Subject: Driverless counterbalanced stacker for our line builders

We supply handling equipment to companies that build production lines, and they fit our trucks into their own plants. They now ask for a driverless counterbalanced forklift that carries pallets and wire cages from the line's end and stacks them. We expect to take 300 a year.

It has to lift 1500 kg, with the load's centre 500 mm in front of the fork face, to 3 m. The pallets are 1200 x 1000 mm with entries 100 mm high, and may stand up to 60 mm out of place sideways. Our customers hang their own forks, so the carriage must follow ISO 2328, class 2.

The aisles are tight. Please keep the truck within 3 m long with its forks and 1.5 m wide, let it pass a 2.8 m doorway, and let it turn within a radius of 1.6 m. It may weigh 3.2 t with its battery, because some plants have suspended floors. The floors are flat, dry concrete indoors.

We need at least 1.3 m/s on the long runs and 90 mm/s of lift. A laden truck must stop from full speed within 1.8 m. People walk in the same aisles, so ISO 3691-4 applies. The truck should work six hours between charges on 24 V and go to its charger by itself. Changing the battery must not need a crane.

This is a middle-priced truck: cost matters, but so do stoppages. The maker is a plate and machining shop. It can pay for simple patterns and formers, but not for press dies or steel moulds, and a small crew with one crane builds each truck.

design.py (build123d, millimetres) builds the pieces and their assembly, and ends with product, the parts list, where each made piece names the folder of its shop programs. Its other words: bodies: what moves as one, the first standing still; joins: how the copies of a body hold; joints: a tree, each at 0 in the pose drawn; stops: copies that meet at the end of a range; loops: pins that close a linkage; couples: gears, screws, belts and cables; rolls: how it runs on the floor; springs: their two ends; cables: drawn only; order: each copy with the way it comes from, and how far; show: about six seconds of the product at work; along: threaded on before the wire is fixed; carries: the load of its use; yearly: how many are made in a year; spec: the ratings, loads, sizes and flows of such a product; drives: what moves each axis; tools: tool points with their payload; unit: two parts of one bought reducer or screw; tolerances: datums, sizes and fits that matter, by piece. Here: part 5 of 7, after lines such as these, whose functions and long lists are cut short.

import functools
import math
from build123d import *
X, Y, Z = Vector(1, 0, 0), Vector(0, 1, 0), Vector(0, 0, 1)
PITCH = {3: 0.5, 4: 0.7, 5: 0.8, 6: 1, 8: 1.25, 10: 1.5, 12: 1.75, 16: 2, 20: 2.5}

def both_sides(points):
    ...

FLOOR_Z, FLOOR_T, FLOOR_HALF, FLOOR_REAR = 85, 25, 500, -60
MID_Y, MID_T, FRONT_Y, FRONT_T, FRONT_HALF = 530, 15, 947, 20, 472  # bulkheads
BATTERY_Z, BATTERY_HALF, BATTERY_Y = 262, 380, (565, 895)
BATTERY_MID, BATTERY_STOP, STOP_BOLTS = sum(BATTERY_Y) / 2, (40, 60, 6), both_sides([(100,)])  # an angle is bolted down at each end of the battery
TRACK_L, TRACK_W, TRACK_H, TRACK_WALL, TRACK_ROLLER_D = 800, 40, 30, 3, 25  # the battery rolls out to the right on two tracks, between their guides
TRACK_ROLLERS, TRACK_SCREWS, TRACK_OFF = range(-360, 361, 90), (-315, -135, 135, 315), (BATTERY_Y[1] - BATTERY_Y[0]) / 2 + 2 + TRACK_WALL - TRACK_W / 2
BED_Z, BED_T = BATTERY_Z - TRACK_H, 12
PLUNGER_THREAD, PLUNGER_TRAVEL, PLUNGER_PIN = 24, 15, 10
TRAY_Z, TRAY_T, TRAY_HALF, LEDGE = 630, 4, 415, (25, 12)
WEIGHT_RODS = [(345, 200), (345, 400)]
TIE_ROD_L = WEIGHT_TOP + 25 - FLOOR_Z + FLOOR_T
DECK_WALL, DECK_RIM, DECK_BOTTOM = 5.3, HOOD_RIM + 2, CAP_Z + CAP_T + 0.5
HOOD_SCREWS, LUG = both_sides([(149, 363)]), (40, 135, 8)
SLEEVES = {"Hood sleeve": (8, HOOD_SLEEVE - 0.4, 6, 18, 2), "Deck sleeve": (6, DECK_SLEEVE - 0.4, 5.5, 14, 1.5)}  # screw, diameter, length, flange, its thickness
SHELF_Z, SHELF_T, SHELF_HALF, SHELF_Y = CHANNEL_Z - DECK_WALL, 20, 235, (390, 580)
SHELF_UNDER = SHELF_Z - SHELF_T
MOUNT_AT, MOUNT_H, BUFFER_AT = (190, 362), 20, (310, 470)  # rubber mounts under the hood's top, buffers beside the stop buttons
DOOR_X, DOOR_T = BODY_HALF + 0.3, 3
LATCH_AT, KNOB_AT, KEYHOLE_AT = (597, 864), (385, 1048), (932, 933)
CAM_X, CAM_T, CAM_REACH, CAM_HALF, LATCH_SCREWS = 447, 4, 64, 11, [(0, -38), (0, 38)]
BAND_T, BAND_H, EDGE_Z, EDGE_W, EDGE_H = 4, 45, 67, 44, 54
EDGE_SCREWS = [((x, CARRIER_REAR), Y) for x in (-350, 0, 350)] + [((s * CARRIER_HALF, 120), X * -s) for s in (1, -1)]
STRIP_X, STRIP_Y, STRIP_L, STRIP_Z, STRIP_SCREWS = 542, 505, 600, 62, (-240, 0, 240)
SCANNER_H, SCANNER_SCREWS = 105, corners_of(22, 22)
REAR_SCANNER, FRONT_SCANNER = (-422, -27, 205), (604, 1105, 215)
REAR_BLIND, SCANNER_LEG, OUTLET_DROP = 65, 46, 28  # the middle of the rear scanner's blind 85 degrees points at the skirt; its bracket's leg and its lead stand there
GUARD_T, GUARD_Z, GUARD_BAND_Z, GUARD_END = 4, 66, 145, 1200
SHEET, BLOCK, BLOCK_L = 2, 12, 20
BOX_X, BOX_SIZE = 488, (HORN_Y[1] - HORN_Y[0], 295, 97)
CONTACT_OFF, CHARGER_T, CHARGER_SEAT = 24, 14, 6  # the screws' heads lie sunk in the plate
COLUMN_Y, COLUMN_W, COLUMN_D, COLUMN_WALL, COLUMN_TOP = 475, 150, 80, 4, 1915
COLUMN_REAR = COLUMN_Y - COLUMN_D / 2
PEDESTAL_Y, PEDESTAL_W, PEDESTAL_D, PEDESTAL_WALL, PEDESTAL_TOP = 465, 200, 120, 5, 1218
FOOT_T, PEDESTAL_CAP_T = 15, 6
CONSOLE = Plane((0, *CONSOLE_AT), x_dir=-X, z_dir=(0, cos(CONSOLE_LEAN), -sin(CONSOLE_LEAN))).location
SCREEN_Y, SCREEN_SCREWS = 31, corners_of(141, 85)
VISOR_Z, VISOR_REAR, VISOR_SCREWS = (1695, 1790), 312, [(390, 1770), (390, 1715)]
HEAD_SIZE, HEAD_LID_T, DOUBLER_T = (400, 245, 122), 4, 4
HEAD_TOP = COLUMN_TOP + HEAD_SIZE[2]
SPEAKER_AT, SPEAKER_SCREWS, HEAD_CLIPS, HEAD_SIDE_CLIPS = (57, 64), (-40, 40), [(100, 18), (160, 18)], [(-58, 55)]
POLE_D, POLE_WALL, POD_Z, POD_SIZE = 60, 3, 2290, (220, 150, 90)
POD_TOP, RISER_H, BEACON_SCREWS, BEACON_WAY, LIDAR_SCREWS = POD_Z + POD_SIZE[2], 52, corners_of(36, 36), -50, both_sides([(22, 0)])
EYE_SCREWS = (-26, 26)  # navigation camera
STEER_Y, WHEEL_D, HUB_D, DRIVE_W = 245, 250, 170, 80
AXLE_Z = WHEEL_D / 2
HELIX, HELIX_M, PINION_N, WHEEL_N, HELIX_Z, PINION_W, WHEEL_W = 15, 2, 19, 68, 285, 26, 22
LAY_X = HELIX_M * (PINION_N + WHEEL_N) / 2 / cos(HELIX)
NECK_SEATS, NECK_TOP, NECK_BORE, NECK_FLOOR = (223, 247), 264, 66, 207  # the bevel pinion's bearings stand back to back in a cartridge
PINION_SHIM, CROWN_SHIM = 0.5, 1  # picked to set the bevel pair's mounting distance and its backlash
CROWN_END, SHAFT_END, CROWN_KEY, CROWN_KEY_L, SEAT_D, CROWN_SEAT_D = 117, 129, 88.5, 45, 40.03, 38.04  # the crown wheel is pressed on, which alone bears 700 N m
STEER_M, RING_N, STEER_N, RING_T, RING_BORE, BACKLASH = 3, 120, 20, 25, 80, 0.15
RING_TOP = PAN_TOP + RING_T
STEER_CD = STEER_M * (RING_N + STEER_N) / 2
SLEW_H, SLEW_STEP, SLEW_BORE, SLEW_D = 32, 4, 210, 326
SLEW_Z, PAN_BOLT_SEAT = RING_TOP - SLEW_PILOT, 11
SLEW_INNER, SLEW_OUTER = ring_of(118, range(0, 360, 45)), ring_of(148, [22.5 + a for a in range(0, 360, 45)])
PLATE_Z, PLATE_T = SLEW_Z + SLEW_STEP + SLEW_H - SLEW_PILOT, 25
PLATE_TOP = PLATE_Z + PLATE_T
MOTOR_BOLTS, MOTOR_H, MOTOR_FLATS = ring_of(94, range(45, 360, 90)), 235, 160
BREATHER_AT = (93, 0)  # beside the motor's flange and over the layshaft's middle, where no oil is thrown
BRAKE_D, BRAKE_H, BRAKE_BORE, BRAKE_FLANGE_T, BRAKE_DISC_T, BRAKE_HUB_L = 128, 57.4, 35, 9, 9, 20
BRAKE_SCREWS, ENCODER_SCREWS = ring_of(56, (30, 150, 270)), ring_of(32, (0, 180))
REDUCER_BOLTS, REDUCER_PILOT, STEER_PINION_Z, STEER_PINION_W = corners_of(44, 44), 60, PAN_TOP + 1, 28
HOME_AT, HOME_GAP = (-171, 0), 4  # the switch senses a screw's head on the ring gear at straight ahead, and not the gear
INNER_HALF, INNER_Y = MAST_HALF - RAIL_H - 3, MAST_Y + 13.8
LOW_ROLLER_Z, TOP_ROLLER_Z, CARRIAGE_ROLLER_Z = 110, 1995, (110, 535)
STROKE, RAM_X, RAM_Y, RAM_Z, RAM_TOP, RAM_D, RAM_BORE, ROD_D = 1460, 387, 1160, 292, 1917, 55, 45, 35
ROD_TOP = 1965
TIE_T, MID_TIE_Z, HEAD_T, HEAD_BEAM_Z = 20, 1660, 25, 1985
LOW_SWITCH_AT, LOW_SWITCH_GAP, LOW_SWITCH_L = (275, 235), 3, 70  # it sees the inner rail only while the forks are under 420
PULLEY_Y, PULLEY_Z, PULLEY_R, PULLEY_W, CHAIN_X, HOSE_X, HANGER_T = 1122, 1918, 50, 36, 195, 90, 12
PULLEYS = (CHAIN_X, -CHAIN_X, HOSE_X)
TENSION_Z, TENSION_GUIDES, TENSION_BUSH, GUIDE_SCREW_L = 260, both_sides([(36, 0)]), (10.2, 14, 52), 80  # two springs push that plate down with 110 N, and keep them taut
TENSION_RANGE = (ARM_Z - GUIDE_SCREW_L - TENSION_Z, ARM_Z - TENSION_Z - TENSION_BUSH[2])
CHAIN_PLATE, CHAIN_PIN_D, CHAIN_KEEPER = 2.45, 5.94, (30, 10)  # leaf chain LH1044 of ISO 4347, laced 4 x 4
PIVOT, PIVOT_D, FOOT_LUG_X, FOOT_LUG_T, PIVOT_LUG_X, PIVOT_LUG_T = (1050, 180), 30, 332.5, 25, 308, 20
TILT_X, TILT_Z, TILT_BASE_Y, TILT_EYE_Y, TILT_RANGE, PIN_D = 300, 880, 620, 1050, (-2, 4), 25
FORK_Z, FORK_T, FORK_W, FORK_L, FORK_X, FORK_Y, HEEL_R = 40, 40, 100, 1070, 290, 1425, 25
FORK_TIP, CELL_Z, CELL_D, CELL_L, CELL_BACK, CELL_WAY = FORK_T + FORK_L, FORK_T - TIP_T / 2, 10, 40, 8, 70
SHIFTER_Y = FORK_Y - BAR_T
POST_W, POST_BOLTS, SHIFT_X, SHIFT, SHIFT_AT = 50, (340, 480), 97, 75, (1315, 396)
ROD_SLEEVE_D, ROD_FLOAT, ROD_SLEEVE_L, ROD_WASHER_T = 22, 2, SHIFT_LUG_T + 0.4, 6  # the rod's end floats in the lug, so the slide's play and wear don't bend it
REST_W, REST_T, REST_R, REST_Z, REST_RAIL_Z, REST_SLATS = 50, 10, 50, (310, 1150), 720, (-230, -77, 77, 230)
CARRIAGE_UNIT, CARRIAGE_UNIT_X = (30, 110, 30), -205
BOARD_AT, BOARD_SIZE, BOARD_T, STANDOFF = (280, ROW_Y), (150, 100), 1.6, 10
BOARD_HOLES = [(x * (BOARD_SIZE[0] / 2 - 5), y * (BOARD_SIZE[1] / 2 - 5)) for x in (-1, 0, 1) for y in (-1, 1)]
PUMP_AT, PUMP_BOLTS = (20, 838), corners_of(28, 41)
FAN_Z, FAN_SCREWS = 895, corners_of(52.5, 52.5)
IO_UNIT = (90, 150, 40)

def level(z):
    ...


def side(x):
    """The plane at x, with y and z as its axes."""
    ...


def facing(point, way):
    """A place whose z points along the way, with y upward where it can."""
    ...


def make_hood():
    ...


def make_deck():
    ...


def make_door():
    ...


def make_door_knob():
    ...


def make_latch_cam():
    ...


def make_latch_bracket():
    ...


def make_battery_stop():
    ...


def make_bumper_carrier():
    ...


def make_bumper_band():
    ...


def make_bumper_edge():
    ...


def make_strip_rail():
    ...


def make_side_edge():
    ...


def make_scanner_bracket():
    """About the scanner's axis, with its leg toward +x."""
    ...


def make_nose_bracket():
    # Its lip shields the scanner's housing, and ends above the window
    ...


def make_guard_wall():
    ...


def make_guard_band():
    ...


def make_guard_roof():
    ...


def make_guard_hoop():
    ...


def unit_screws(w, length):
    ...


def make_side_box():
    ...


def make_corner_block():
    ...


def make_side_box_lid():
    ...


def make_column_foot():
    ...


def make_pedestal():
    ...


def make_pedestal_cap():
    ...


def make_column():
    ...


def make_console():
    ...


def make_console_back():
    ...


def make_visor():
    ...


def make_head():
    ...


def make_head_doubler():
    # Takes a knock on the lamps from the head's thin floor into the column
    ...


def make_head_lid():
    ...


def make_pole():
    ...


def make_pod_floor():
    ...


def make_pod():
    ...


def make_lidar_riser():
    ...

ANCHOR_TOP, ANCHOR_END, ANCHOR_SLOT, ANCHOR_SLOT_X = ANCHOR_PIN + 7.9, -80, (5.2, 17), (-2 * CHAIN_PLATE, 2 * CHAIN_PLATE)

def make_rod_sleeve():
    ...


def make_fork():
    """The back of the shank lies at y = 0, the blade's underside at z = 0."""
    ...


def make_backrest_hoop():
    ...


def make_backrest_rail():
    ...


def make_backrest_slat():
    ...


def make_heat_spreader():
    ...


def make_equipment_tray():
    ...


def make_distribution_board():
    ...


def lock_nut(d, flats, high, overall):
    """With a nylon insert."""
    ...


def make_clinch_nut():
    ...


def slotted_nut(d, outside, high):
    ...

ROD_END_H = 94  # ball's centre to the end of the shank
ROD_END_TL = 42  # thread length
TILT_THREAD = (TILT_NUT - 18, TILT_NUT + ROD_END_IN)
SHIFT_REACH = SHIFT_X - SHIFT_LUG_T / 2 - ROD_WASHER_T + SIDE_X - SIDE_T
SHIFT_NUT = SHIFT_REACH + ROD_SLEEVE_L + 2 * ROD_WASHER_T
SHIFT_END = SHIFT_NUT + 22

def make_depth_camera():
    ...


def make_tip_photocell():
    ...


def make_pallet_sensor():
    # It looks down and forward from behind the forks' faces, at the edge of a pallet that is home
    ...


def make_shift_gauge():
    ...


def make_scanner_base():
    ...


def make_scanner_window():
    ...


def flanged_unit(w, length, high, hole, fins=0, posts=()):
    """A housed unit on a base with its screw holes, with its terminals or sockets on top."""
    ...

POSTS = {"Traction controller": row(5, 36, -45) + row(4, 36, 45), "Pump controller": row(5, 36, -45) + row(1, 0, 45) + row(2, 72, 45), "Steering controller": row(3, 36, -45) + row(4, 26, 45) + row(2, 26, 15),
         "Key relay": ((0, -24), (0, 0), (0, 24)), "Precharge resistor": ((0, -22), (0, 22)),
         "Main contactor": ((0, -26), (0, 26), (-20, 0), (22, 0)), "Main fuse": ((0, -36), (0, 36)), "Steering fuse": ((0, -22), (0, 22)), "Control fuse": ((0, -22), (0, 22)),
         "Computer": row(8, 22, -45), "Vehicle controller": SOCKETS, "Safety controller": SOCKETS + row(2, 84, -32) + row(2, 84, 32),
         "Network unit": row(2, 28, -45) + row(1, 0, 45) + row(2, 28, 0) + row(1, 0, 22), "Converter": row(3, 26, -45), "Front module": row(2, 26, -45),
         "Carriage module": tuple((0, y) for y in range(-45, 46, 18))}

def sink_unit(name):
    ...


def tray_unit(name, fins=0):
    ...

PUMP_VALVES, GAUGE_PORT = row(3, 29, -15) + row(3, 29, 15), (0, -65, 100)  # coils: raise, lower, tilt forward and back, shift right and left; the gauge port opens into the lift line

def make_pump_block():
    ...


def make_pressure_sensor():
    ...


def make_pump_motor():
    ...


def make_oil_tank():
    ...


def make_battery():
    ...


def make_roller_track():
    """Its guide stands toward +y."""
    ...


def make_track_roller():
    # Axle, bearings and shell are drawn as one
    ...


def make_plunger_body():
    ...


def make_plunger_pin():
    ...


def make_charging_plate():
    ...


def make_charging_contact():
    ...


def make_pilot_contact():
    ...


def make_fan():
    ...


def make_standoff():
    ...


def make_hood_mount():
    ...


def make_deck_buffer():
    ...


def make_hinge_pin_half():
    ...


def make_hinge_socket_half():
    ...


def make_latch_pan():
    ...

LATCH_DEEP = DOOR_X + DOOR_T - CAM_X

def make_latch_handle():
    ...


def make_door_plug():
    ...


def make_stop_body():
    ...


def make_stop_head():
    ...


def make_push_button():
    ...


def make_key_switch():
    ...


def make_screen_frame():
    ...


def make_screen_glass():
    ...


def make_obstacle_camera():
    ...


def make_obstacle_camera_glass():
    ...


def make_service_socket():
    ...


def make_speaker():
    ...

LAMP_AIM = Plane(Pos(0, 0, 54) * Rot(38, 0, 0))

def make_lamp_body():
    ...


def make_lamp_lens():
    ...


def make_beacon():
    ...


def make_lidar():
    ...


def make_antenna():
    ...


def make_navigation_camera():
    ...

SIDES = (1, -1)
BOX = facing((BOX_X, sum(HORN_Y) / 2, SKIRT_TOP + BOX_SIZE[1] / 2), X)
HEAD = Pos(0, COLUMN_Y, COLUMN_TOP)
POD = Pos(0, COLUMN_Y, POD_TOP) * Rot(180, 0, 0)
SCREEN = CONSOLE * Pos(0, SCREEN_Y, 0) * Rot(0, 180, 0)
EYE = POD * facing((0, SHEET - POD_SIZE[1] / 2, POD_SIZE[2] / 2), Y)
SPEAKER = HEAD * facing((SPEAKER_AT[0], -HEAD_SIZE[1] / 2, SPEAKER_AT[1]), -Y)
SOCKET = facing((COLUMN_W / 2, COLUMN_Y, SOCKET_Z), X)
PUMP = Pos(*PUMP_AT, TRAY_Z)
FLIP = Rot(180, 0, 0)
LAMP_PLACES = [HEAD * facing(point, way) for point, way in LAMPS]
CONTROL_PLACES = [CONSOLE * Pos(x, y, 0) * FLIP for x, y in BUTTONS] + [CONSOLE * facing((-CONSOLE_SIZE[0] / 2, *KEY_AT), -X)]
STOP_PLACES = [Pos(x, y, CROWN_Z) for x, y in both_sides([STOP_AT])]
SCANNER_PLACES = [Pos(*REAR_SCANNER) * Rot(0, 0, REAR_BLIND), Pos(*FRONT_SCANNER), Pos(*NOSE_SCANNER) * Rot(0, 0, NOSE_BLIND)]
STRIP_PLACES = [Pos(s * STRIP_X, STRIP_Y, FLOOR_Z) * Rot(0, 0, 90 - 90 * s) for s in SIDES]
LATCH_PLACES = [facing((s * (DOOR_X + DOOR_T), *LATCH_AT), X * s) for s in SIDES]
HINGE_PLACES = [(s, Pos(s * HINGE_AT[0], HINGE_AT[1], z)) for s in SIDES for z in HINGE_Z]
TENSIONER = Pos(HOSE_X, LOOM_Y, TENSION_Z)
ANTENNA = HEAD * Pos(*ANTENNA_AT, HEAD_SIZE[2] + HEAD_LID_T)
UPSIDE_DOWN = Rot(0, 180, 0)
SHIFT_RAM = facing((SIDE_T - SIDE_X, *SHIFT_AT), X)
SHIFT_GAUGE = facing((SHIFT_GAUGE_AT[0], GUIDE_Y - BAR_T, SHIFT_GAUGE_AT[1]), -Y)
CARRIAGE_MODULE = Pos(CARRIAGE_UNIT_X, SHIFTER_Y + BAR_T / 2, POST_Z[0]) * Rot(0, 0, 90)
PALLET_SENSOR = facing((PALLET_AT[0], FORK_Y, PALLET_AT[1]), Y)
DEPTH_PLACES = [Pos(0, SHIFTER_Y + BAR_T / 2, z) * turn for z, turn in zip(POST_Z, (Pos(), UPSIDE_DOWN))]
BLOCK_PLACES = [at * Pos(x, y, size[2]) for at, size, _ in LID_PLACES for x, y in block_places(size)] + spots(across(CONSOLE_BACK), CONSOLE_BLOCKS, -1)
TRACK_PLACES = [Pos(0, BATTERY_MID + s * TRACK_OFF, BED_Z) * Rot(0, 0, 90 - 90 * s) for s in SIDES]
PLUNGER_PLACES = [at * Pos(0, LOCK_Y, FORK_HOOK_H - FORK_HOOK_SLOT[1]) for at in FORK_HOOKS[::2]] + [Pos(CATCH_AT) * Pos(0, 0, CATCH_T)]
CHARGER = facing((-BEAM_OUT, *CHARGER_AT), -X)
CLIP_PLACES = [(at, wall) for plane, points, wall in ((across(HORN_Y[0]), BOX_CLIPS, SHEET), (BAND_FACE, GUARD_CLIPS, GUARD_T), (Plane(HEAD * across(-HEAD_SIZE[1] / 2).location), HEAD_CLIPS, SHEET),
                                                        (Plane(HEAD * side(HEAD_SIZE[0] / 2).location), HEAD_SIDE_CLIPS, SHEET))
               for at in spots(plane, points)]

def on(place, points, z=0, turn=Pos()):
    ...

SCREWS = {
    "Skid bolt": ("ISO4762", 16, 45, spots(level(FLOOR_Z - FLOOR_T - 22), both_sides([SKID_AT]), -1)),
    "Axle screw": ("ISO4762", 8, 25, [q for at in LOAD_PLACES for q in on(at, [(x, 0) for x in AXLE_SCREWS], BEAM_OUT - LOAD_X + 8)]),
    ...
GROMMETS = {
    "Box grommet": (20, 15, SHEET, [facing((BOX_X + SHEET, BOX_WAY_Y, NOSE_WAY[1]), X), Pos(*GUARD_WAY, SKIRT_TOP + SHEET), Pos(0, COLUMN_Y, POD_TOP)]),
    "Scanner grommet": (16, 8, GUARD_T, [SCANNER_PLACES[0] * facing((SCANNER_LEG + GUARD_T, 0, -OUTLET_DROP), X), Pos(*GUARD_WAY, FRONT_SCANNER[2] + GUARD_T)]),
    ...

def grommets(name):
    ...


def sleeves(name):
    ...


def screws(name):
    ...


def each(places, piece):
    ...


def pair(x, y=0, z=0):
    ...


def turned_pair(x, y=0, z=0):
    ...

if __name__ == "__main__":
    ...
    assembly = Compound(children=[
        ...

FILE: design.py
        SHIFT_RAM * Pos(0, 0, SHIFT_REACH + ROD_WASHER_T) * make_rod_sleeve(),  # Rod sleeve-1
        SHIFT_RAM * Pos(0, 0, SHIFT_NUT) * lock_nut(16, 24, 14.8, 19.6),  # Rod nut-1
        SHIFT_GAUGE * make_shift_gauge(),  # Shift gauge-1
        CARRIAGE_MODULE * flanged_unit(*CARRIAGE_UNIT, 5, 0, POSTS["Carriage module"]),  # Carriage module-1
        PALLET_SENSOR * make_pallet_sensor(),  # Pallet sensor-1
        *each(pair(FORK_X, FORK_Y, FORK_Z), make_fork()),  # Fork
        *each([at * facing((0, FORK_TIP - CELL_BACK, CELL_Z), Y) for at in pair(FORK_X, FORK_Y, FORK_Z)], make_tip_photocell()),  # Tip photocell
        Pos(0, SHIFTER_Y, 0) * make_backrest_hoop(),  # Backrest hoop-1
        Pos(0, SHIFTER_Y + REST_W / 2, REST_RAIL_Z) * make_backrest_rail(),  # Backrest rail-1
        *each([Pos(x, SHIFTER_Y + REST_W / 2, REST_RAIL_Z) for x in REST_SLATS], make_backrest_slat()),  # Backrest slat
        *each(DEPTH_PLACES, make_depth_camera()),  # Depth camera
        Pos(0, 0, TRAY_Z) * make_equipment_tray(),  # Equipment tray-1
        PUMP * make_pump_block(),  # Pump block-1
        PUMP * make_pump_motor(),  # Pump motor-1
        PUMP * make_oil_tank(),  # Oil tank-1
        PUMP * facing(GAUGE_PORT, -Y) * make_pressure_sensor(),  # Pressure sensor-1
        tray_unit("Computer", 12),  # Computer-1
        tray_unit("Vehicle controller"),  # Vehicle controller-1
        tray_unit("Safety controller"),  # Safety controller-1
        tray_unit("Network unit"),  # Network unit-1
        tray_unit("Converter", 5),  # Converter-1
        *each(on(Pos(*BOARD_AT, TRAY_Z), BOARD_HOLES), make_standoff()),  # Standoff
        Pos(*BOARD_AT, TRAY_Z + STANDOFF) * make_distribution_board(),  # Distribution board-1
        Pos(0, MID_Y, 0) * make_heat_spreader(),  # Heat spreader-1
        sink_unit("Traction controller"),  # Traction controller-1
        sink_unit("Steering controller"),  # Steering controller-1
        sink_unit("Main contactor"),  # Main contactor-1
        sink_unit("Main fuse"),  # Main fuse-1
        sink_unit("Pump controller"),  # Pump controller-1
        sink_unit("Steering fuse"),  # Steering fuse-1
        sink_unit("Control fuse"),  # Control fuse-1
        sink_unit("Key relay"),  # Key relay-1
        sink_unit("Precharge resistor"),  # Precharge resistor-1
        facing((0, FRONT_Y, FAN_Z), -Y) * make_fan(),  # Fan-1
        Pos(0, 0, BATTERY_Z) * make_battery(),  # Battery-1
        *each(TRACK_PLACES, make_roller_track()),  # Roller track
        *each([at * facing((x, 0, TRACK_H - TRACK_ROLLER_D / 2), Y) for at in TRACK_PLACES for x in TRACK_ROLLERS], make_track_roller()),  # Track roller
        *each(turned_pair(BATTERY_HALF, BATTERY_MID, BED_Z), make_battery_stop()),  # Battery stop
        *each(PLUNGER_PLACES, make_plunger_body()),  # Plunger body
        *each(PLUNGER_PLACES, make_plunger_pin()),  # Plunger pin
        CHARGER * make_charging_plate(),  # Charging plate-1
        *each(on(CHARGER, [(0, -CONTACT_OFF), (0, CONTACT_OFF)], CHARGER_T), make_charging_contact()),  # Charging contact
        CHARGER * Pos(0, 0, CHARGER_T) * make_pilot_contact(),  # Pilot contact-1
        Pos(0, 0, FLOOR_Z) * make_bumper_carrier(),  # Bumper carrier-1
        make_bumper_band(),  # Bumper band-1
        make_bumper_edge(),  # Bumper edge-1
        *each([at * UPSIDE_DOWN for at in STRIP_PLACES], make_strip_rail()),  # Strip rail
        *each(STRIP_PLACES, make_side_edge()),  # Side edge
        Pos(*REAR_SCANNER[:2]) * Rot(0, 0, REAR_BLIND) * make_scanner_bracket(),  # Scanner bracket-1
        make_nose_bracket(),  # Nose bracket-1
        *each(SCANNER_PLACES, make_scanner_base()),  # Scanner base
        *each(SCANNER_PLACES, make_scanner_window()),  # Scanner window
        make_guard_wall(),  # Guard wall-1
        make_guard_band(),  # Guard band-1
        Pos(0, 0, FRONT_SCANNER[2]) * make_guard_roof(),  # Guard roof-1
        Pos(0, 0, GUARD_Z - GUARD_T) * make_guard_hoop(),  # Guard hoop-1
        BOX * make_side_box(),  # Side box-1
        BOX * Pos(0, 0, BOX_SIZE[2]) * make_side_box_lid(),  # Side box lid-1
        BOX * Pos(0, 0, SHEET) * flanged_unit(*IO_UNIT, 4, 0, POSTS["Front module"]),  # Front module-1
        *each(on(BOX, unit_screws(*IO_UNIT[:2]), 0, FLIP), make_clinch_nut()),  # Clinch nut
        *each(BLOCK_PLACES, make_corner_block()),  # Corner block
        Pos(0, 0, SHELF_Z) * make_column_foot(),  # Column foot-1
        Pos(0, PEDESTAL_Y, SHELF_Z + FOOT_T) * make_pedestal(),  # Pedestal-1
        Pos(0, 0, PEDESTAL_TOP) * make_pedestal_cap(),  # Pedestal cap-1
        Pos(0, COLUMN_Y, PEDESTAL_TOP) * make_column(),  # Column-1
        Pos(0, COLUMN_REAR, 0) * make_console_back(),  # Console back-1
        CONSOLE * make_console(),  # Console-1
        SCREEN * make_screen_frame(),  # Screen frame-1
        SCREEN * make_screen_glass(),  # Screen glass-1
        *each(CONTROL_PLACES[:-1], make_push_button()),  # Push button
        CONTROL_PLACES[-1] * make_key_switch(),  # Key switch-1
        *each([at * Pos(0, 0, -SHEET) * FLIP for at in CONTROL_PLACES] + [at * Pos(0, 0, -DECK_WALL) * FLIP for at in STOP_PLACES] + [ANTENNA * Pos(0, 0, -HEAD_LID_T) * FLIP], slotted_nut(22, 29, 4)),  # Panel nut
        make_visor(),  # Visor-1
        make_obstacle_camera(),  # Obstacle camera-1
        make_obstacle_camera_glass(),  # Obstacle camera glass-1
        SOCKET * make_service_socket(),  # Service socket-1
        HEAD * make_head(),  # Head-1
        HEAD * Pos(0, 0, SHEET) * make_head_doubler(),  # Head doubler-1
        HEAD * Pos(0, 0, HEAD_SIZE[2]) * make_head_lid(),  # Head lid-1
        ANTENNA * make_antenna(),  # Antenna-1
        SPEAKER * make_speaker(),  # Speaker-1
        *each(LAMP_PLACES, make_lamp_body()),  # Lamp body
        *each([at * LAMP_AIM.location for at in LAMP_PLACES], make_lamp_lens()),  # Lamp lens
        Pos(0, COLUMN_Y, HEAD_TOP + HEAD_LID_T) * make_pole(),  # Pole-1
        POD * Pos(0, 0, POD_SIZE[2]) * make_pod_floor(),  # Pod floor-1
        POD * make_pod(),  # Pod-1
        EYE * make_navigation_camera(),  # Navigation camera-1
        Pos(0, COLUMN_Y, POD_TOP) * make_beacon(),  # Beacon-1
        Pos(0, COLUMN_Y, POD_TOP) * make_lidar_riser(),  # Lidar riser-1
        Pos(0, COLUMN_Y, POD_TOP + RISER_H) * make_lidar(),  # Lidar-1
        make_hood(),  # Hood-1
        *each(pair(*MOUNT_AT, SHELF_UNDER), make_hood_mount()),  # Hood mount
        *sleeves("Hood sleeve"),  # Hood sleeve
        make_deck(),  # Deck-1
        *sleeves("Deck sleeve"),  # Deck sleeve
        *each(pair(*BUFFER_AT, SHELF_UNDER + LUG[2]), make_deck_buffer()),  # Deck buffer
        *grommets("Box grommet"),  # Box grommet
        *grommets("Scanner grommet"),  # Scanner grommet
        *grommets("Bumper grommet"),  # Bumper grommet
        *grommets("Floor grommet"),  # Floor grommet
        *grommets("Cap grommet"),  # Cap grommet
        *grommets("Nose grommet"),  # Nose grommet
        *each(STOP_PLACES, make_stop_body()),  # Stop button body
        *each(STOP_PLACES, make_stop_head()),  # Stop button head
        *each(pair(DOOR_X + DOOR_T / 2), make_door()),  # Door
        *each([facing((s * (DOOR_X + DOOR_T), *KNOB_AT), X * s) for s in SIDES], make_door_knob()),  # Door knob
        *each([facing((s * (DOOR_X + DOOR_T), *KEYHOLE_AT), X * s) for s in SIDES], make_door_plug()),  # Door plug
        *each([at for _, at in HINGE_PLACES], make_hinge_pin_half()),  # Hinge pin half
        *each([at * Rot(0, 0, 90 - 90 * s) for s, at in HINGE_PLACES], make_hinge_socket_half()),  # Hinge socket half
        *each(LATCH_PLACES, make_latch_pan()),  # Latch pan
        *each(LATCH_PLACES, make_latch_bracket()),  # Latch bracket
        *each(LATCH_PLACES, make_latch_handle()),  # Latch handle
        *each([at * Pos(0, 0, -LATCH_DEEP) * Rot(0, 0, 90 + 90 * s) for s, at in zip(SIDES, LATCH_PLACES)], make_latch_cam()),  # Latch cam
        *screws("Skid bolt"),  # Skid bolt
        *screws("Axle screw"),  # Axle screw
        *screws("Wheel bolt"),  # Wheel bolt
        *screws("Cover screw"),  # Cover screw
        *screws("Retainer screw"),  # Retainer screw
        *screws("Pan bolt"),  # Pan bolt
        *screws("Home flag screw"),  # Home flag screw
        *screws("Motor bolt"),  # Motor bolt
        *screws("Brake screw"),  # Brake screw
        *screws("Encoder screw"),  # Encoder screw
        *screws("Inner ring bolt"),  # Inner ring bolt
        *screws("Outer ring bolt"),  # Outer ring bolt
        *screws("Reducer bolt"),  # Reducer bolt
        *screws("Pinion screw"),  # Pinion screw
        *screws("Drive plate bolt"),  # Drive plate bolt
        *screws("Skirt bolt"),  # Skirt bolt
        *screws("Strap bolt"),  # Strap bolt
        *screws("Loop clip screw"),  # Loop clip screw
        *screws("Holder bolt"),  # Holder bolt
        *screws("Stud bolt"),  # Stud bolt
        *screws("Barrel bolt"),  # Barrel bolt
        *screws("Rod bolt"),  # Rod bolt
        *screws("Gauge screw"),  # Gauge screw
        *screws("Inclinometer screw"),  # Inclinometer screw
        *screws("Valve screw"),  # Valve screw
        *screws("Shift barrel bolt"),  # Shift barrel bolt
        *screws("Shift lug bolt"),  # Shift lug bolt
        *screws("Shift gauge screw"),  # Shift gauge screw
        *screws("Carriage module screw"),  # Carriage module screw
        *screws("Pallet sensor screw"),  # Pallet sensor screw
        *screws("Backrest bolt"),  # Backrest bolt
        *screws("Depth camera screw"),  # Depth camera screw
        *screws("Pump bolt"),  # Pump bolt
        *screws("Tray unit screw"),  # Tray unit screw
        *screws("Board screw"),  # Board screw
        *screws("Tray screw"),  # Tray screw
        *screws("Fan screw"),  # Fan screw
        *screws("Battery bolt"),  # Battery bolt
        *screws("Track screw"),  # Track screw
        *screws("Controller screw"),  # Controller screw
        *screws("Spreader bolt"),  # Spreader bolt
        *screws("Edge screw"),  # Edge screw
        *screws("Bumper screw"),  # Bumper screw
        *screws("Scanner foot screw"),  # Scanner foot screw
        *screws("Nose bracket bolt"),  # Nose bracket bolt
        *screws("Nose scanner screw"),  # Nose scanner screw
        *screws("Strip screw"),  # Strip screw
        *screws("Scanner screw"),  # Scanner screw
        *screws("Guard screw"),  # Guard screw
        *screws("Box bolt"),  # Box bolt
        *screws("Module screw"),  # Module screw
        *screws("Charger screw"),  # Charger screw
        *screws("Lid screw"),  # Lid screw
        *screws("Screen screw"),  # Screen screw
        *screws("Camera screw"),  # Camera screw
        *screws("Socket screw"),  # Socket screw
        *screws("Speaker screw"),  # Speaker screw
        *screws("Lamp bolt"),  # Lamp bolt
        *screws("Beacon screw"),  # Beacon screw
        *screws("Lidar bolt"),  # Lidar bolt
        *screws("Eye screw"),  # Eye screw
        *screws("Column bolt"),  # Column bolt
        *screws("Bracket screw"),  # Bracket screw
        *screws("Latch pan screw"),  # Latch pan screw
        *screws("Clip screw"),  # Clip screw
        *each([at * Pos(0, 0, -wall) * FLIP for at, wall in CLIP_PLACES], lock_nut(5, 8, 4.7, 6.2)),  # Clip nut
        *screws("Tube clamp screw"),  # Tube clamp screw
        *screws("Cam bolt"),  # Cam bolt
        *screws("Deck screw"),  # Deck screw
        *screws("Hood screw"),  # Hood screw
    ])


# The product

def n(name, *numbers):
    """Names of copies: the given numbers, or the first."""
    return [f"{name}-{k}" for k in numbers or (1,)]


def first(name, count):
    return n(name, *range(1, count + 1))


def ones(*names):
    return [f"{name}-1" for name in names]


def twos(*names):
    return [copy for name in names for copy in n(name, 1, 2)]


def all_screws(*names):
    return [copy for name in names for copy in first(name, len(SCREWS[name][3]))]


def made(material, finish, *names):
    return {name: {"folder": name.lower().replace(" ", "_"), "material": material, "finish": finish} for name in names}

def bought(what, material, finish, grams, threads=(), **more):
    return {"bought": what, "material": material, "finish": finish, "grams": grams, **({"threads": list(threads)} if threads else {}), **more}


def thread(d, start, end, male=False, pitch=None):
    return {"male": male, "d": d, "pitch": pitch or PITCH[d], "from": list(start), "to": list(end)}


def tapped(d, points, depth, plane=Plane.XY):
    return [thread(d, plane.from_local_coords((u, v, 0)), plane.from_local_coords((u, v, depth))) for u, v in points]


def on_axis(d, z0, z1, male=False, pitch=None):
    return [thread(d, (0, 0, z0), (0, 0, z1), male, pitch)]


GREY, BLACK, RED = "#40444b paint", "#1b1c21 paint", "#e41e2b paint"
S355, S235, DC01 = "structural steel S355", "mild steel S235", "steel DC01"
TRACTION_MOTOR = "AC traction motor 24 V 2.5 kW, 10 N m at 2400 rpm, 2900 rpm at most, 130 A"
STEERING_UNIT = "steering motor 24 V 400 W, 1.27 N m, with planetary reducer 50:1 and two-channel absolute safety encoder"
BEVEL_SET = "spiral bevel reducer set 7:49, module 3, lapped"
BRAKE = "spring-applied motor brake with steel counter flange and tapped holes for an encoder, 16 N m, 24 V, bore 20"
SLEWING = "four-point ball slewing bearing 210 x 326 x 36, greased, with lip seals"
LIFT_RAM = f"single-acting hydraulic cylinder 45/35 x {STROKE}, 180 bar, with rod seal, wiper and hose-burst valve"
TILT_RAM = "hydraulic cylinder 50/30 x 73, base eye with a PTFE-lined spherical bearing for a 25 mm pin, rod thread M24 x 2, 180 bar, with load-holding valve"
P_CLIP = "P-clip 10 mm, band 12 wide, rubber-lined steel, M5"
ROD_END = "female rod end M24 x 2, right-hand, bore 25, 68 kN"  # lined, so it needs no grease
SHIFT_CYLINDER = "hydraulic cylinder 50/25 x 150, rear flange, 180 bar"
POWER_UNIT = "hydraulic power unit with motor 24 V 3 kW, gear pump 3.4 mL, relief 18 MPa, check valve, raising and proportional lowering valves, two 4/3 valves, and 7.5 L tank with filler elbow"
BATTERY = "lithium iron phosphate battery 24 V 400 Ah with protection board, CAN, thermistors, fuse, charging contactor with pilot input, and plugs"
TRACK = f"roller track {TRACK_W} x {TRACK_H} x {TRACK_L} with a side guide and nine steel rollers on ball bearings, 400 kg"
PLUNGER = f"sprung index plunger M16 x 1.5, pin {PLUNGER_PIN}, travel {PLUNGER_TRAVEL}"
SCANNER, SCREEN_UNIT, LAMP = "safety laser scanner 275 deg, 24 V 4 W", "touchscreen 12.1 inch, 24 V 15 W", "blue LED warning lamp 24 V 10 W"
CAMERA, STOP_BUTTON = "3D obstacle camera 24 V 8 W", "emergency stop button 22 mm, twist release, 2 NC"
LATCH, HINGE, CHARGING = "flush quarter-turn latch 90 x 118 with detent", "weld-on lift-off hinge 15 x 100", "charging connector, 2 poles and a pilot, 24 V 200 A"
PANEL_THREAD = on_axis(22, -0.5, -16, True, 1.5)

PIECES = {
    **made(S355, GREY, "Floor", "Right beam", "Left beam", "Drive cheek", "Mid bulkhead", "Front bulkhead", "Stringer", "Column shelf", "Wheel cheek", "Pivot lug", "Drive plate"),
    **made(S235, GREY, "Skirt", "Skirt plate", "Battery deck", "Battery stop", "Catch block", "Drip plate", "Ledge", "Hood lug", "Low counterweight", "High counterweight", "Bumper band", "Door", "Door knob"),
    **made(S235, "#70777f paint", "Bumper carrier", "Strip rail", "Guard band"),
    **made(S235, BLACK, "Front cap", "Scanner bracket", "Nose bracket", "Guard wall", "Guard roof", "Guard hoop", "Corner block", "Column foot", "Pedestal", "Pedestal cap", "Column", "Console back", "Head doubler", "Head lid", "Pole", "Pod floor",
           "Backrest hoop", "Backrest rail", "Backrest slat"),
    **made(DC01, BLACK, "Side box", "Side box lid", "Console", "Visor", "Head", "Pod"),
    **made(S355, BLACK, "Outer rail", "Left outer rail", "Foot tie", "Foot lug", "Tilt tie", "Clevis lug", "Mid tie", "Ram seat", "Tube bracket", "Right inner rail", "Left inner rail", "Rail lip", "Inner tie", "Mast head", "Head beam", "Pulley hanger", "Chain keeper",
           "Roller stub", "Carriage cheek", "Anchor block", "Hose arm", "Guide bar", "Fork bar", "End post", "Centre post", "Shift lug", "Hook"),
    **made("alloy steel 42CrMo4", BLACK, "Fork", "Fork hook"),
    **made("alloy steel 42CrMo4", "blackened steel", "Wheel shaft", "Load axle", "Pivot pin", "Base pin", "Clevis pin", "Roller stud", "Dowel bush", "Chain anchor", "Ring gear", "Pulley"),
    **made("case-hardening steel 16MnCr5", "steel", "Helical pinion", "Helical wheel", "Steering pinion"),
    **made("steel C45", "blackened steel", "Load hub", "Drive hub", "Housing cover", "Bearing retainer", "Bearing spacer", "Axle spacer", "Axle tube", "Rod sleeve", "Pinion washer", "Skid"),
    **made("stainless steel 304", "stainless steel", "Rod spacer", "Latch bracket", "Pinion shim"),
    **made(S235, "zinc steel", "Equipment tray", "Latch cam", "Axle holder"),
    **made("cast iron", "#5a6068 paint", "Gear housing"),
    **made("phosphor bronze", "bronze", "Pivot bush", "Shift pad"),
    **made("acetal (POM)", "white plastic", "Thrust pad"),
    **made("aluminium 6061-T6", "aluminium", "Heat spreader"),
    **made("aluminium 6061-T6", "black anodised aluminium", "Lidar riser"),
    **made("ABS", RED, "Hood", "Deck"),
    **made("FR4", "green plastic", "Distribution board"),
    **made(S355, BLACK, "Top tie", "Head cheek"),
    **made(S235, GREY, "Skirt strap", "Weight seat"),
    **made(S235, "zinc steel", "Barrel strap", "Tension plate"),
    **made("steel C45", "blackened steel", "Shaft spacer", "Base spacer", "Eye spacer"),
    **made("aluminium 6061-T6", "black anodised aluminium", "Hose pulley"),
    **made("phosphor bronze", "bronze", "Tension bush"),
    **made("spring steel", "zinc steel", "Tension spring"),
    **{name: {"bought": f"{standard} M{d}x{length}"} for name, (standard, d, length, _) in SCREWS.items()},
    "Tie rod": {"bought": f"ROD M20x{TIE_ROD_L}"}, "Skirt pin": {"bought": "ISO2338 6x30"}, "Rod end nut": {"bought": "ISO4035 M24x2"}, "Tie rod washer": {"bought": "ISO7089 M20"}, "Tie rod nut": {"bought": "ISO4032 M20"},
    "Rod nut": {"bought": "ISO7040 M16"}, "Anchor nut": {"bought": "ISO7040 M16"}, "Anchor lock nut": {"bought": "ISO4035 M16"}, "Anchor pin nut": {"bought": "ISO7040 M5"}, "Clip nut": {"bought": "ISO7040 M5"}, "Pan dowel": {"bought": "ISO2338 12x30"}, "Clinch nut": {"bought": "CLINCH M4"},
    "Anchor pin": bought(f"anchor pin {CHAIN_PIN_D} x 30 for leaf chain LH1044, with head and M5 end", "alloy steel, hardened", "blackened steel", 10, on_axis(5, -2.4, -9.5, True)),
    "Oil plug": bought("screw plug DIN908 M12x1.5, steel, hexagon socket 6", S235, "zinc steel", 13, on_axis(12, -2.25, -12, True, 1.5)),
    "Sealing ring": bought("flat sealing ring DIN 7603 12 x 16 x 1.5, copper, for M12", "copper, annealed", "copper", 1),
    "Breather": bought("gearbox breather plug M14x1.5 with filter, 17 across flats", "brass", "brass", 28, on_axis(14, -2.25, -12, True, 1.5)),
    "Breather ring": bought("flat sealing ring DIN 7603 14 x 18 x 1.5, copper, for M14", "copper, annealed", "copper", 1),
    "Guide screw": bought(f"shoulder screw 10 x {GUIDE_SCREW_L}, M8, ISO 7379, 12.9", "alloy steel, hardened", "blackened steel", 64, on_axis(8, -2, -13, True)),
    "Loop clip": bought(P_CLIP, "zinc steel", "zinc steel", 5.4),
    "Loop clip liner": {**bought(P_CLIP, "rubber", "black rubber", 1.1), "flexible": True},
    "Grease nipple": bought("straight cone grease nipple M6", "zinc steel", "zinc steel", 3, on_axis(6, 0, -5.5, True)),
    "Rod washer": bought("heavy washer DIN 7349 17 x 40 x 6, for M16", "steel", "zinc steel", 48), "Cover seal": {"bought": "ORING 155.2x2.5"},
    "Pulley washer": bought("support washer DIN 988 S 25 x 35 x 2", "spring steel", "steel", 7),
    "Pulley shim": bought("shim ring DIN 988 25 x 35 x 0.5", "steel", "steel", 2),
    "Crown shim": bought(f"shim ring 38 x 50 x {CROWN_SHIM}", "steel", "steel", 6),
    "Crown key": bought(f"parallel key DIN6885 A 10 x 8 x {CROWN_KEY_L}", "steel C45", "steel", 27),
    "Layshaft key": bought("parallel key DIN6885 A 8 x 7 x 25", "steel C45", "steel", 10),
    "Motor key": bought("parallel key DIN6885 A 6 x 6 x 20", "steel C45", "steel", 5),
    "Crown nut": bought("self-locking shaft nut KM7 M35x1.5", "steel", "steel", 70, on_axis(35, 0, 8, pitch=1.5)),
    "Layshaft nut": bought("self-locking shaft nut KM4 M20x1", "steel", "steel", 22, on_axis(20, 0, 6, pitch=1)),
    "Panel nut": bought("slotted round panel nut M22x1.5", "brass", "nickel", 8, on_axis(22, 0, 4, pitch=1.5)),
    "Standoff": bought("hexagon standoff M3 x 10, male and female", "brass", "brass", 2, on_axis(3, 0, -6, True) + on_axis(3, STANDOFF, STANDOFF - 7)),
    "Wheel bearing outer ring": bought("ball bearing 6308-2RS, 40 x 90 x 23", "bearing steel", "steel", 440),
    "Wheel bearing inner ring": bought("ball bearing 6308-2RS, 40 x 90 x 23", "bearing steel", "steel", 190),
    "Pulley bearing outer ring": bought("ball bearing 6305-2RS, 25 x 62 x 17", "bearing steel", "steel", 160),
    "Pulley bearing inner ring": bought("ball bearing 6305-2RS, 25 x 62 x 17", "bearing steel", "steel", 70),
    "Wheel shaft bearing cup": bought("taper roller bearing 32008, 40 x 68 x 19", "bearing steel", "steel", 90),
    "Wheel shaft bearing cone": bought("taper roller bearing 32008, 40 x 68 x 19", "bearing steel", "steel", 180),
    "Layshaft bearing cup": bought("taper roller bearing 32006, 30 x 55 x 17", "bearing steel", "steel", 60),
    "Layshaft bearing cone": bought("taper roller bearing 32006, 30 x 55 x 17", "bearing steel", "steel", 110),
    "Shaft seal": bought("rotary shaft seal 50 x 72 x 8, type A, nbr", "rubber NBR", "black rubber", 25),
    "Drive tyre": bought("press-on polyurethane tyre 250 x 80 x 170 on a steel band, 2000 kg", "polyurethane on steel", "#3a3228 plastic", 4200),
    "Load tyre": bought("press-on polyurethane tyre 250 x 100 x 170 on a steel band, 2400 kg", "polyurethane on steel", "#3a3228 plastic", 5200),
    "Bevel pinion": bought(BEVEL_SET, "case-hardened steel", "steel", 560, on_axis(20, HELIX_Z + WHEEL_W / 2 - 1, HELIX_Z + WHEEL_W / 2 + 8, True, 1)),
    "Crown wheel": bought(BEVEL_SET, "case-hardened steel", "steel", 2200),
    "Traction stator": bought(TRACTION_MOTOR, "electrical steel, copper, aluminium", "aluminium", 18000, tapped(6, BRAKE_SCREWS, -16, level(MOTOR_H))),
    "Traction rotor": bought(TRACTION_MOTOR, "steel", "steel", 8000),
    "Brake flange": bought(BRAKE, "steel", "steel", 840),
    "Brake body": bought(BRAKE, "steel", "zinc steel", 2360, tapped(3, ENCODER_SCREWS, -9, level(BRAKE_H))),
    "Brake disc": bought(BRAKE, "steel hub, aluminium disc with linings", "black plastic", 255),
    "Motor encoder": bought("two-channel hollow-shaft safety encoder 1024 lines, 24 V", "aluminium", "black plastic", 160),
    "Slewing inner ring": bought(SLEWING, "bearing steel", "steel", 4800),
    "Slewing outer ring": bought(SLEWING, "bearing steel", "steel", 6900, tapped(10, SLEW_OUTER, SLEW_H, level(SLEW_STEP))),
    "Steering reducer": bought(STEERING_UNIT, "steel", "zinc steel", 3400),
    "Steering motor": bought(STEERING_UNIT, "aluminium, copper", "black paint", 2600),
    "Steering encoder": bought(STEERING_UNIT, "aluminium", "red plastic", 200),
    "Steering shaft": bought(STEERING_UNIT, "steel", "steel", 1400, on_axis(8, STEER_PINION_Z - PLATE_TOP + 0.5, STEER_PINION_Z - PLATE_TOP + 22)),
    "Home switch": bought("inductive proximity switch M12, flush, 2 mm range, 24 V", "brass", "nickel", 40, on_axis(12, SLEW_Z + HOME_GAP, PLATE_TOP + 14, True, 1)),
    "Switch nut": bought("lock nut M12x1 for a proximity switch, 17 across flats", "brass", "nickel", 4, on_axis(12, 0, 4, pitch=1)),
    "Height switch": bought("fail-safe inductive switch M18 x 1, 1 to 5 mm, two safe outputs, PL e, 24 V", "brass", "nickel", 80, on_axis(18, -0.5, 15 - LOW_SWITCH_L, True, 1)),
    "Height switch nut": bought("lock nut M18x1 for a proximity switch, 24 across flats", "brass", "nickel", 8, on_axis(18, 0, 4, pitch=1)),
    "Lift barrel": bought(LIFT_RAM, "steel", "#6b7682 paint", 11000, on_axis(12, 0, 22)),
    "Lift rod": bought(LIFT_RAM, "steel, hard chromed", "chrome", 13000, on_axis(16, ROD_TOP - RAM_Z, ROD_TOP - RAM_Z - 36)),
    "Tilt barrel": bought(TILT_RAM, "steel", BLACK, 3300),
    "Tilt rod": bought(TILT_RAM, "steel, hard chromed", "chrome", 1670, on_axis(24, *TILT_THREAD, True, 2)),
    "Base ball": bought(TILT_RAM, "bearing steel", "chrome", 62),
    "Rod end": bought(ROD_END, "zinc steel", "zinc steel", 581, on_axis(24, -ROD_END_H, ROD_END_TL - ROD_END_H, pitch=2)),
    "Rod end ball": bought(ROD_END, "bearing steel", "chrome", 169),
    "Shift barrel": bought(SHIFT_CYLINDER, "steel", BLACK, 2400),
    "Shift rod": bought(SHIFT_CYLINDER, "steel, hard chromed", "chrome", 1200, on_axis(16, SHIFT_REACH, SHIFT_END, True)),
    "Mast roller": bought("sealed mast roller bearing 35 x 99.6 x 28", "bearing steel", "steel", 1300),
    "Chain end": bought("end of a leaf chain LH1044, pitch 15.875, 123 links, 66.7 kN", "alloy steel", "blackened steel", 200),
    "Height gauge": bought("draw-wire encoder 2 m, CAN, 24 V", "aluminium", "black plastic", 450),
    "Wire eye": bought("draw-wire end fitting M6", "steel", "zinc steel", 12, on_axis(6, 0, -10, True)),
    "Inclinometer": bought("two-channel safety inclinometer, CAN and 4 to 20 mA, 24 V", "aluminium", "black plastic", 90),
    "Lowering valve": bought("flow limiter valve block G3/8, 15 L/min", "steel", "zinc steel", 600),
    "Tube clamp": bought("tube clamp DIN 3015-1 for a 12 mm tube, with cover plate", "aluminium", "aluminium", 70),
    "Depth camera": bought("depth camera 24 V 5 W", "aluminium", "black plastic", 220),
    "Tip photocell": bought("photoelectric sensor 10 x 40, 24 V, potted", "PBT", "orange plastic", 12),
    "Pallet sensor": bought("laser distance sensor 20 to 300 mm, 24 V", "zinc", "black plastic", 70),
    "Shift gauge": bought("draw-wire encoder 0.3 m, 24 V", "aluminium", "black plastic", 180),
    "Carriage module": bought("safety input module 24 V with Ethernet switch", "PBT", "yellow plastic", 200),
    "Pump block": bought(POWER_UNIT, "aluminium", "aluminium", 6000, tapped(10, PUMP_BOLTS, 20) + [thread(12, GAUGE_PORT, Vector(GAUGE_PORT) + Y * 15, pitch=1.5)]),
    "Pressure sensor": bought("two-channel pressure sensor 250 bar, M12 x 1.5, 24 V", "stainless steel", "stainless steel", 80, on_axis(12, 0, -12, True, 1.5)),
    "Pump motor": bought(POWER_UNIT, "steel, copper", "black paint", 15000),
    "Oil tank": bought(POWER_UNIT, "HDPE", "white plastic", 7000),
    "Computer": bought("fanless computer 24 V 60 W", "aluminium", "aluminium", 2200),
    "Vehicle controller": bought("vehicle controller 24 V with CAN, and six valve outputs on two supply pins of their own", "aluminium", "black plastic", 600),
    "Safety controller": bought("two-channel safety controller 24 V with relay outputs, encoder and analogue inputs, and Ethernet", "PC", "yellow plastic", 450),
    "Network unit": bought("Ethernet switch and Wi-Fi client 24 V 8 W", "steel", "blue paint", 350),
    "Antenna": bought("low-profile Wi-Fi antenna 2.4 and 5 GHz, 80 x 25, M22 stud, with coaxial lead", "ASA, brass stud", "black plastic", 130, PANEL_THREAD),
    "Converter": bought("isolated converter 24 V to 24 V, 300 W", "aluminium", "aluminium", 900),
    "Traction controller": bought("AC motor controller 24 V 350 A, CAN, with brake output and safe torque off", "aluminium, PBT", "black plastic", 2400),
    "Pump controller": bought("pump motor controller 24 V 250 A, CAN, with safe torque off", "aluminium, PBT", "black plastic", 2400),
    "Steering controller": bought("steering controller 24 V 70 A, CAN, with safe torque off", "aluminium, PBT", "black plastic", 900),
    "Main contactor": bought("contactor 24 V coil, 400 A, with mirror contact", "PBT, copper", "grey plastic", 1100),
    "Main fuse": bought("fuse 355 A in its holder", "PBT, copper", "white plastic", 200),
    "Steering fuse": bought("fuse 50 A in its holder", "PBT, copper", "white plastic", 60),
    "Control fuse": bought("fuse 20 A in its holder", "PBT, copper", "white plastic", 60),
    "Key relay": bought("relay 24 V coil, 30 A, in a socket with a 10 A fuse", "PBT, copper", "black plastic", 70),
    "Precharge resistor": bought("wire-wound resistor 15 ohm 50 W in an aluminium housing", "aluminium", "aluminium", 80),
    "Front module": bought("CAN input and output module 24 V", "PBT", "grey plastic", 400),
    "Fan": bought("fan 120 x 25 with finger guards, 24 V 4 W", "PBT", "black plastic", 160),
    "Battery": bought(BATTERY, "steel case", "#2f5d9e paint", 160000),
    "Roller track": bought(TRACK, "steel", "zinc steel", 2000),
    "Track roller": bought(TRACK, "steel", "steel", 110),
    "Plunger body": bought(PLUNGER, "steel", "blackened steel", 34, on_axis(16, 0, -PLUNGER_THREAD, True, 1.5)),
    "Plunger pin": bought(PLUNGER, "hardened steel, with a plastic knob", "black plastic", 42),
    "Charging plate": bought(CHARGING, "phenolic laminate", "black plastic", 220),
    "Charging contact": bought(CHARGING, "copper", "copper", 68),
    "Pilot contact": bought(CHARGING, "copper", "copper", 34),
    "Bumper edge": bought("safety edge 44 x 54 on an aluminium rail, 8k2", "rubber EPDM", "#34373c rubber", 2200,
                          [t for point, way in EDGE_SCREWS for t in tapped(5, [(0, 0)], -10, Plane(facing((*point, EDGE_Z), way)).offset(-BAND_T))]),
    "Side edge": bought("safety edge 32 x 40 on an aluminium rail, 8k2", "rubber EPDM", "#34373c rubber", 500, tapped(5, [(y, STRIP_Z - FLOOR_Z) for y in (-STRIP_L / 3, STRIP_L / 3)], 10, Plane.YZ)),
    "Scanner base": bought(SCANNER, "aluminium", "#2b2d33 plastic", 450, tapped(5, SCANNER_SCREWS, -12)),
    "Scanner window": bought(SCANNER, "PC", "#0c0c10 plastic", 100),
    "Screen frame": bought(SCREEN_UNIT, "aluminium", "#2b2d33 plastic", 1900, tapped(4, SCREEN_SCREWS, 5.5)),
    "Screen glass": bought(SCREEN_UNIT, "glass", "#6fb1f2 plastic", 170),
    "Push button": bought("push button 22 mm, lit, 24 V", "stainless steel", "stainless steel", 40, PANEL_THREAD),
    "Key switch": bought("key selector switch 22 mm, 24 V", "zinc", "chrome", 70, PANEL_THREAD),
    "Stop button body": bought(STOP_BUTTON, "PA6", "yellow plastic", 45, PANEL_THREAD),
    "Stop button head": bought(STOP_BUTTON, "PA6", "red plastic", 14),
    "Obstacle camera": bought(CAMERA, "aluminium", "black plastic", 800, [t for s in SIDES for t in tapped(4, VISOR_SCREWS, -s * 9, side(s * COLUMN_W / 2))]),
    "Obstacle camera glass": bought(CAMERA, "glass", "#d5e4f7 plastic", 50),
    "Service socket": bought("sealed service socket for the hand pendant, 24 V", "PA6", "#4a4f5c plastic", 60),
    "Speaker": bought("voice warning speaker 24 V 10 W, with M4 inserts", "ABS, brass inserts", "#2b2d33 plastic", 220, tapped(4, [(x, 0) for x in SPEAKER_SCREWS], 5.5)),
    "Lamp body": bought(LAMP, "aluminium", "black paint", 380, on_axis(8, 0, 14)),
    "Lamp lens": bought(LAMP, "PC", "#3c6cff plastic", 60),
    "Navigation camera": bought("navigation camera 24 V 4 W", "aluminium", "black plastic", 150, tapped(4, [(x, 0) for x in EYE_SCREWS], 9)),
    "Beacon": bought("LED status beacon ring 24 V 6 W", "PC", "white plastic", 250, tapped(4, BEACON_SCREWS, 10)),
    "Lidar": bought("navigation lidar, 16 lines, 24 V 10 W", "aluminium", "#2b2d33 plastic", 830, tapped(5, LIDAR_SCREWS, 9)),
    "Hood mount": bought("rubber mount 25 x 20 with an M8 steel stud and a tapped steel bush", "rubber NR", "black rubber", 30, on_axis(8, 0, -10, True) + on_axis(8, MOUNT_H, MOUNT_H - 10)),
    "Deck buffer": bought("rubber buffer 25 x 25 with an M8 steel stud", "rubber NR", "black rubber", 22, on_axis(8, 0, -10, True)),
    **{name: bought(f"flanged compression limiter for M{screw}, {d:g} x {length:g}", "steel", "zinc steel", screw - 3) for name, (screw, d, length, _, _) in SLEEVES.items()},
    **{name: bought(f"split rubber grommet for a twin hose and a cable, 40 x 20 slot, {t} mm panel", "rubber NBR", "black rubber", t, flexible=True)
       for name, t in (("Tie hose grommet", HEAD_T), ("Arm hose grommet", HANGER_T))},
    **{name: bought(f"rubber grommet for a {hole} mm hole, {hole} x {bore}, {t} mm panel", "rubber", "black rubber", 2 + t // 4, flexible=True) for name, (hole, bore, t, _) in GROMMETS.items()},
    "Door plug": bought("hole plug 30 mm, flat head 35, panel 0.8 to 3.2", "pa66", "black plastic", 3),
    "Hinge pin half": bought(HINGE, "mild steel S235", GREY, 75),
    "Hinge socket half": bought(HINGE, "mild steel S235", GREY, 65),
    "Latch pan": bought(LATCH, "stainless steel 304", "stainless steel", 180, tapped(4, LATCH_SCREWS, 5.5, level(-20))),
    "Latch handle": bought(LATCH, "zinc", "black paint", 110, on_axis(6, -LATCH_DEEP, 12 - LATCH_DEEP)),
}
PIECES["Wheel shaft"]["threads"] = on_axis(35, CROWN_END - 1, SHAFT_END, True, 1.5)
PIECES["Chain anchor"]["threads"] = on_axis(16, -4, ANCHOR_END, True)
PIECES["Drive plate"]["threads"] = [thread(12, (*HOME_AT, 0), (*HOME_AT, PLATE_T), pitch=1)]
PIECES["Ring gear"]["threads"] = [thread(14, (*BREATHER_AT, 0), (*BREATHER_AT, RING_T), pitch=1.5)]
PIECES["Foot tie"]["threads"] = [thread(18, *[(LOW_SWITCH_AT[0], y, LOW_SWITCH_AT[1]) for y in (0, -TIE_T)], pitch=1)]
PIECES["Floor"]["threads"] = tapped(20, both_sides(WEIGHT_RODS), -FLOOR_T)

HANDS, ALL_PULLEYS = ("right", "left"), twos("Pulley") + n("Hose pulley")
BODIES = {
    "chassis": ones("Floor"),
    "drive head": ones("Gear housing", "Housing cover", "Cover seal", "Shaft seal", "Bearing retainer", "Pinion shim", "Ring gear", "Breather", "Breather ring", "Traction stator", "Brake flange", "Brake body", "Motor encoder", "Slewing inner ring")
    + twos("Wheel shaft bearing cup", "Layshaft bearing cup", "Pan dowel", "Oil plug", "Sealing ring")
    + all_screws("Cover screw", "Home flag screw", "Retainer screw", "Pan bolt", "Motor bolt", "Brake screw", "Encoder screw", "Inner ring bolt"),
    "drive wheel": ones("Wheel shaft", "Shaft spacer", "Crown shim", "Crown wheel", "Crown nut", "Drive hub", "Drive tyre") + twos("Wheel shaft bearing cone", "Crown key") + all_screws("Wheel bolt"),
    "layshaft": ones("Bevel pinion", "Bearing spacer", "Layshaft key", "Helical wheel", "Layshaft nut") + twos("Layshaft bearing cone"),
    "traction rotor": ones("Traction rotor", "Helical pinion", "Brake disc") + twos("Motor key"),
    "steering pinion": ones("Steering shaft", "Steering pinion", "Pinion washer", "Pinion screw") + n("Motor key", 3),
    "outer mast": ones("Outer rail", "Left outer rail", "Foot tie", "Tilt tie", "Mid tie", "Top tie", "Tie hose grommet", "Height gauge", "Height switch", "Height switch nut", "Inclinometer", "Lowering valve")
    + first("Clevis lug", 4) + first("Eye spacer", 4) + n("Mast roller", 7, 8) + n("Thrust pad", 7, 8) + n("Clevis pin", 4, 5) + n("Axle holder", 4, 5)
    + n("Holder bolt", 7, 8, 9, 10) + twos("Foot lug", "Pivot bush", "Ram seat", "Lift barrel", "Barrel strap", "Rod end ball", "Roller stud", "Dowel bush", "Chain anchor", "Anchor nut", "Anchor lock nut", "Anchor pin", "Anchor pin nut", "Chain end")
    + first("Tube bracket", 3) + first("Tube clamp", 3) + all_screws("Tube clamp screw", "Strap bolt", "Stud bolt", "Barrel bolt", "Gauge screw", "Inclinometer screw", "Valve screw"),
    "inner mast": ones("Right inner rail", "Left inner rail", "Mast head", "Head beam", "Wire eye") + twos("Lift rod", "Rod spacer", "Head cheek", "Rail lip", "Inner tie", "Roller stub", "Mast roller", "Thrust pad", "Rod bolt")
    + first("Chain keeper", 3) + first("Pulley hanger", 6) + first("Pulley bearing inner ring", 6) + first("Pulley shim", 6) + first("Pulley washer", 3) + first("Clevis pin", 3) + first("Axle holder", 3) + first("Holder bolt", 6),
    "carriage": twos("Carriage cheek", "Anchor block", "Guide bar", "Shift barrel bolt", "Shift gauge screw", "Guide screw", "Tension spring") + ones("Shift barrel", "Shift gauge", "Hose arm", "Loop clip", "Loop clip liner", "Loop clip screw")
    + [copy for name in ("Roller stub", "Mast roller", "Thrust pad") for copy in n(name, 3, 4, 5, 6)] + [copy for name in ("Chain anchor", "Anchor nut", "Anchor lock nut", "Anchor pin", "Anchor pin nut", "Chain end") for copy in n(name, 3, 4)],
    "hose tensioner": ones("Tension plate", "Arm hose grommet") + twos("Tension bush"),
    "forks": ones("Centre post", "Shift lug", "Shift rod", "Rod sleeve", "Rod nut", "Backrest hoop", "Backrest rail", "Carriage module", "Pallet sensor") + n("Wire eye", 2) + n("Loop clip", 2) + n("Loop clip liner", 2) + n("Loop clip screw", 2) + n("Grease nipple", 3, 4, 5, 6)
    + twos("Fork bar", "End post", "Fork", "Tip photocell", "Depth camera", "Rod washer", "Plunger body", "Plunger pin") + first("Hook", 4) + first("Fork hook", 4) + first("Shift pad", 4) + first("Backrest slat", 4)
    + all_screws("Shift lug bolt", "Backrest bolt", "Depth camera screw", "Carriage module screw", "Pallet sensor screw"),
    **{f"pulley {k}": [pulley] + n("Pulley bearing outer ring", 2 * k - 1, 2 * k) for k, pulley in enumerate(ALL_PULLEYS, 1)},
}
for k, hand in enumerate(HANDS, 1):
    BODIES |= {f"{hand} load wheel": n("Load hub", k) + n("Load tyre", k) + n("Wheel bearing outer ring", 2 * k - 1, 2 * k),
               f"{hand} tilt barrel": n("Tilt barrel", k), f"{hand} tilt rod": n("Tilt rod", k) + n("Rod end", k) + n("Rod end nut", k),
               f"{hand} door": n("Door", k) + n("Door knob", k) + n("Door plug", k) + n("Latch pan", k) + n("Latch bracket", k) + n("Bracket screw", 2 * k - 1, 2 * k)
               + n("Hinge socket half", 2 * k - 1, 2 * k) + n("Latch pan screw", *range(4 * k - 3, 4 * k + 1)),
               f"{hand} latch": n("Latch handle", k) + n("Latch cam", k) + n("Cam bolt", k)}


def joint(name, kind, on_body, moves, at, axis, span=None, **more):
    return {"name": name, "type": kind, "on": on_body, "moves": moves, "at": list(at), "axis": list(axis), **({"range": list(span)} if span else {}), **more}


JOINTS = [
    # The ranges of steering and tilt are the controller's; the tilt cylinders bottom at the same angles.
    joint("steering", "hinge", "chassis", "drive head", (0, STEER_Y, SLEW_Z + SLEW_H / 2), Z, (-90, 90)),
    joint("steering pinion", "hinge", "chassis", "steering pinion", (0, STEER_Y + STEER_CD, PLATE_Z), Z),
    joint("traction", "hinge", "drive head", "drive wheel", (0, STEER_Y, AXLE_Z), -X),
    joint("layshaft", "hinge", "drive head", "layshaft", (LAY_X, STEER_Y, sum(NECK_SEATS) / 2), Z),
    joint("traction rotor", "hinge", "drive head", "traction rotor", (0, STEER_Y, RING_TOP), Z),
    joint("tilt", "hinge", "chassis", "outer mast", (0, *PIVOT), X, TILT_RANGE),
    joint("lift", "slide", "outer mast", "inner mast", (0, RAM_Y, RAM_TOP), Z, (0, STROKE)),
    joint("carriage", "slide", "inner mast", "carriage", (0, INNER_Y, sum(CARRIAGE_ROLLER_Z) / 2), Z, (0, STROKE)),
    joint("side shift", "slide", "carriage", "forks", (0, *SHIFT_AT), X, (-SHIFT, SHIFT)),
    joint("hose tensioner", "slide", "carriage", "hose tensioner", TENSIONER.position, Z, TENSION_RANGE, holds_by="load"),  # the hoses pull against its springs
    *[joint(f"pulley {k}", "hinge", "inner mast", f"pulley {k}", (x, PULLEY_Y, PULLEY_Z), X) for k, x in enumerate(PULLEYS, 1)],
]
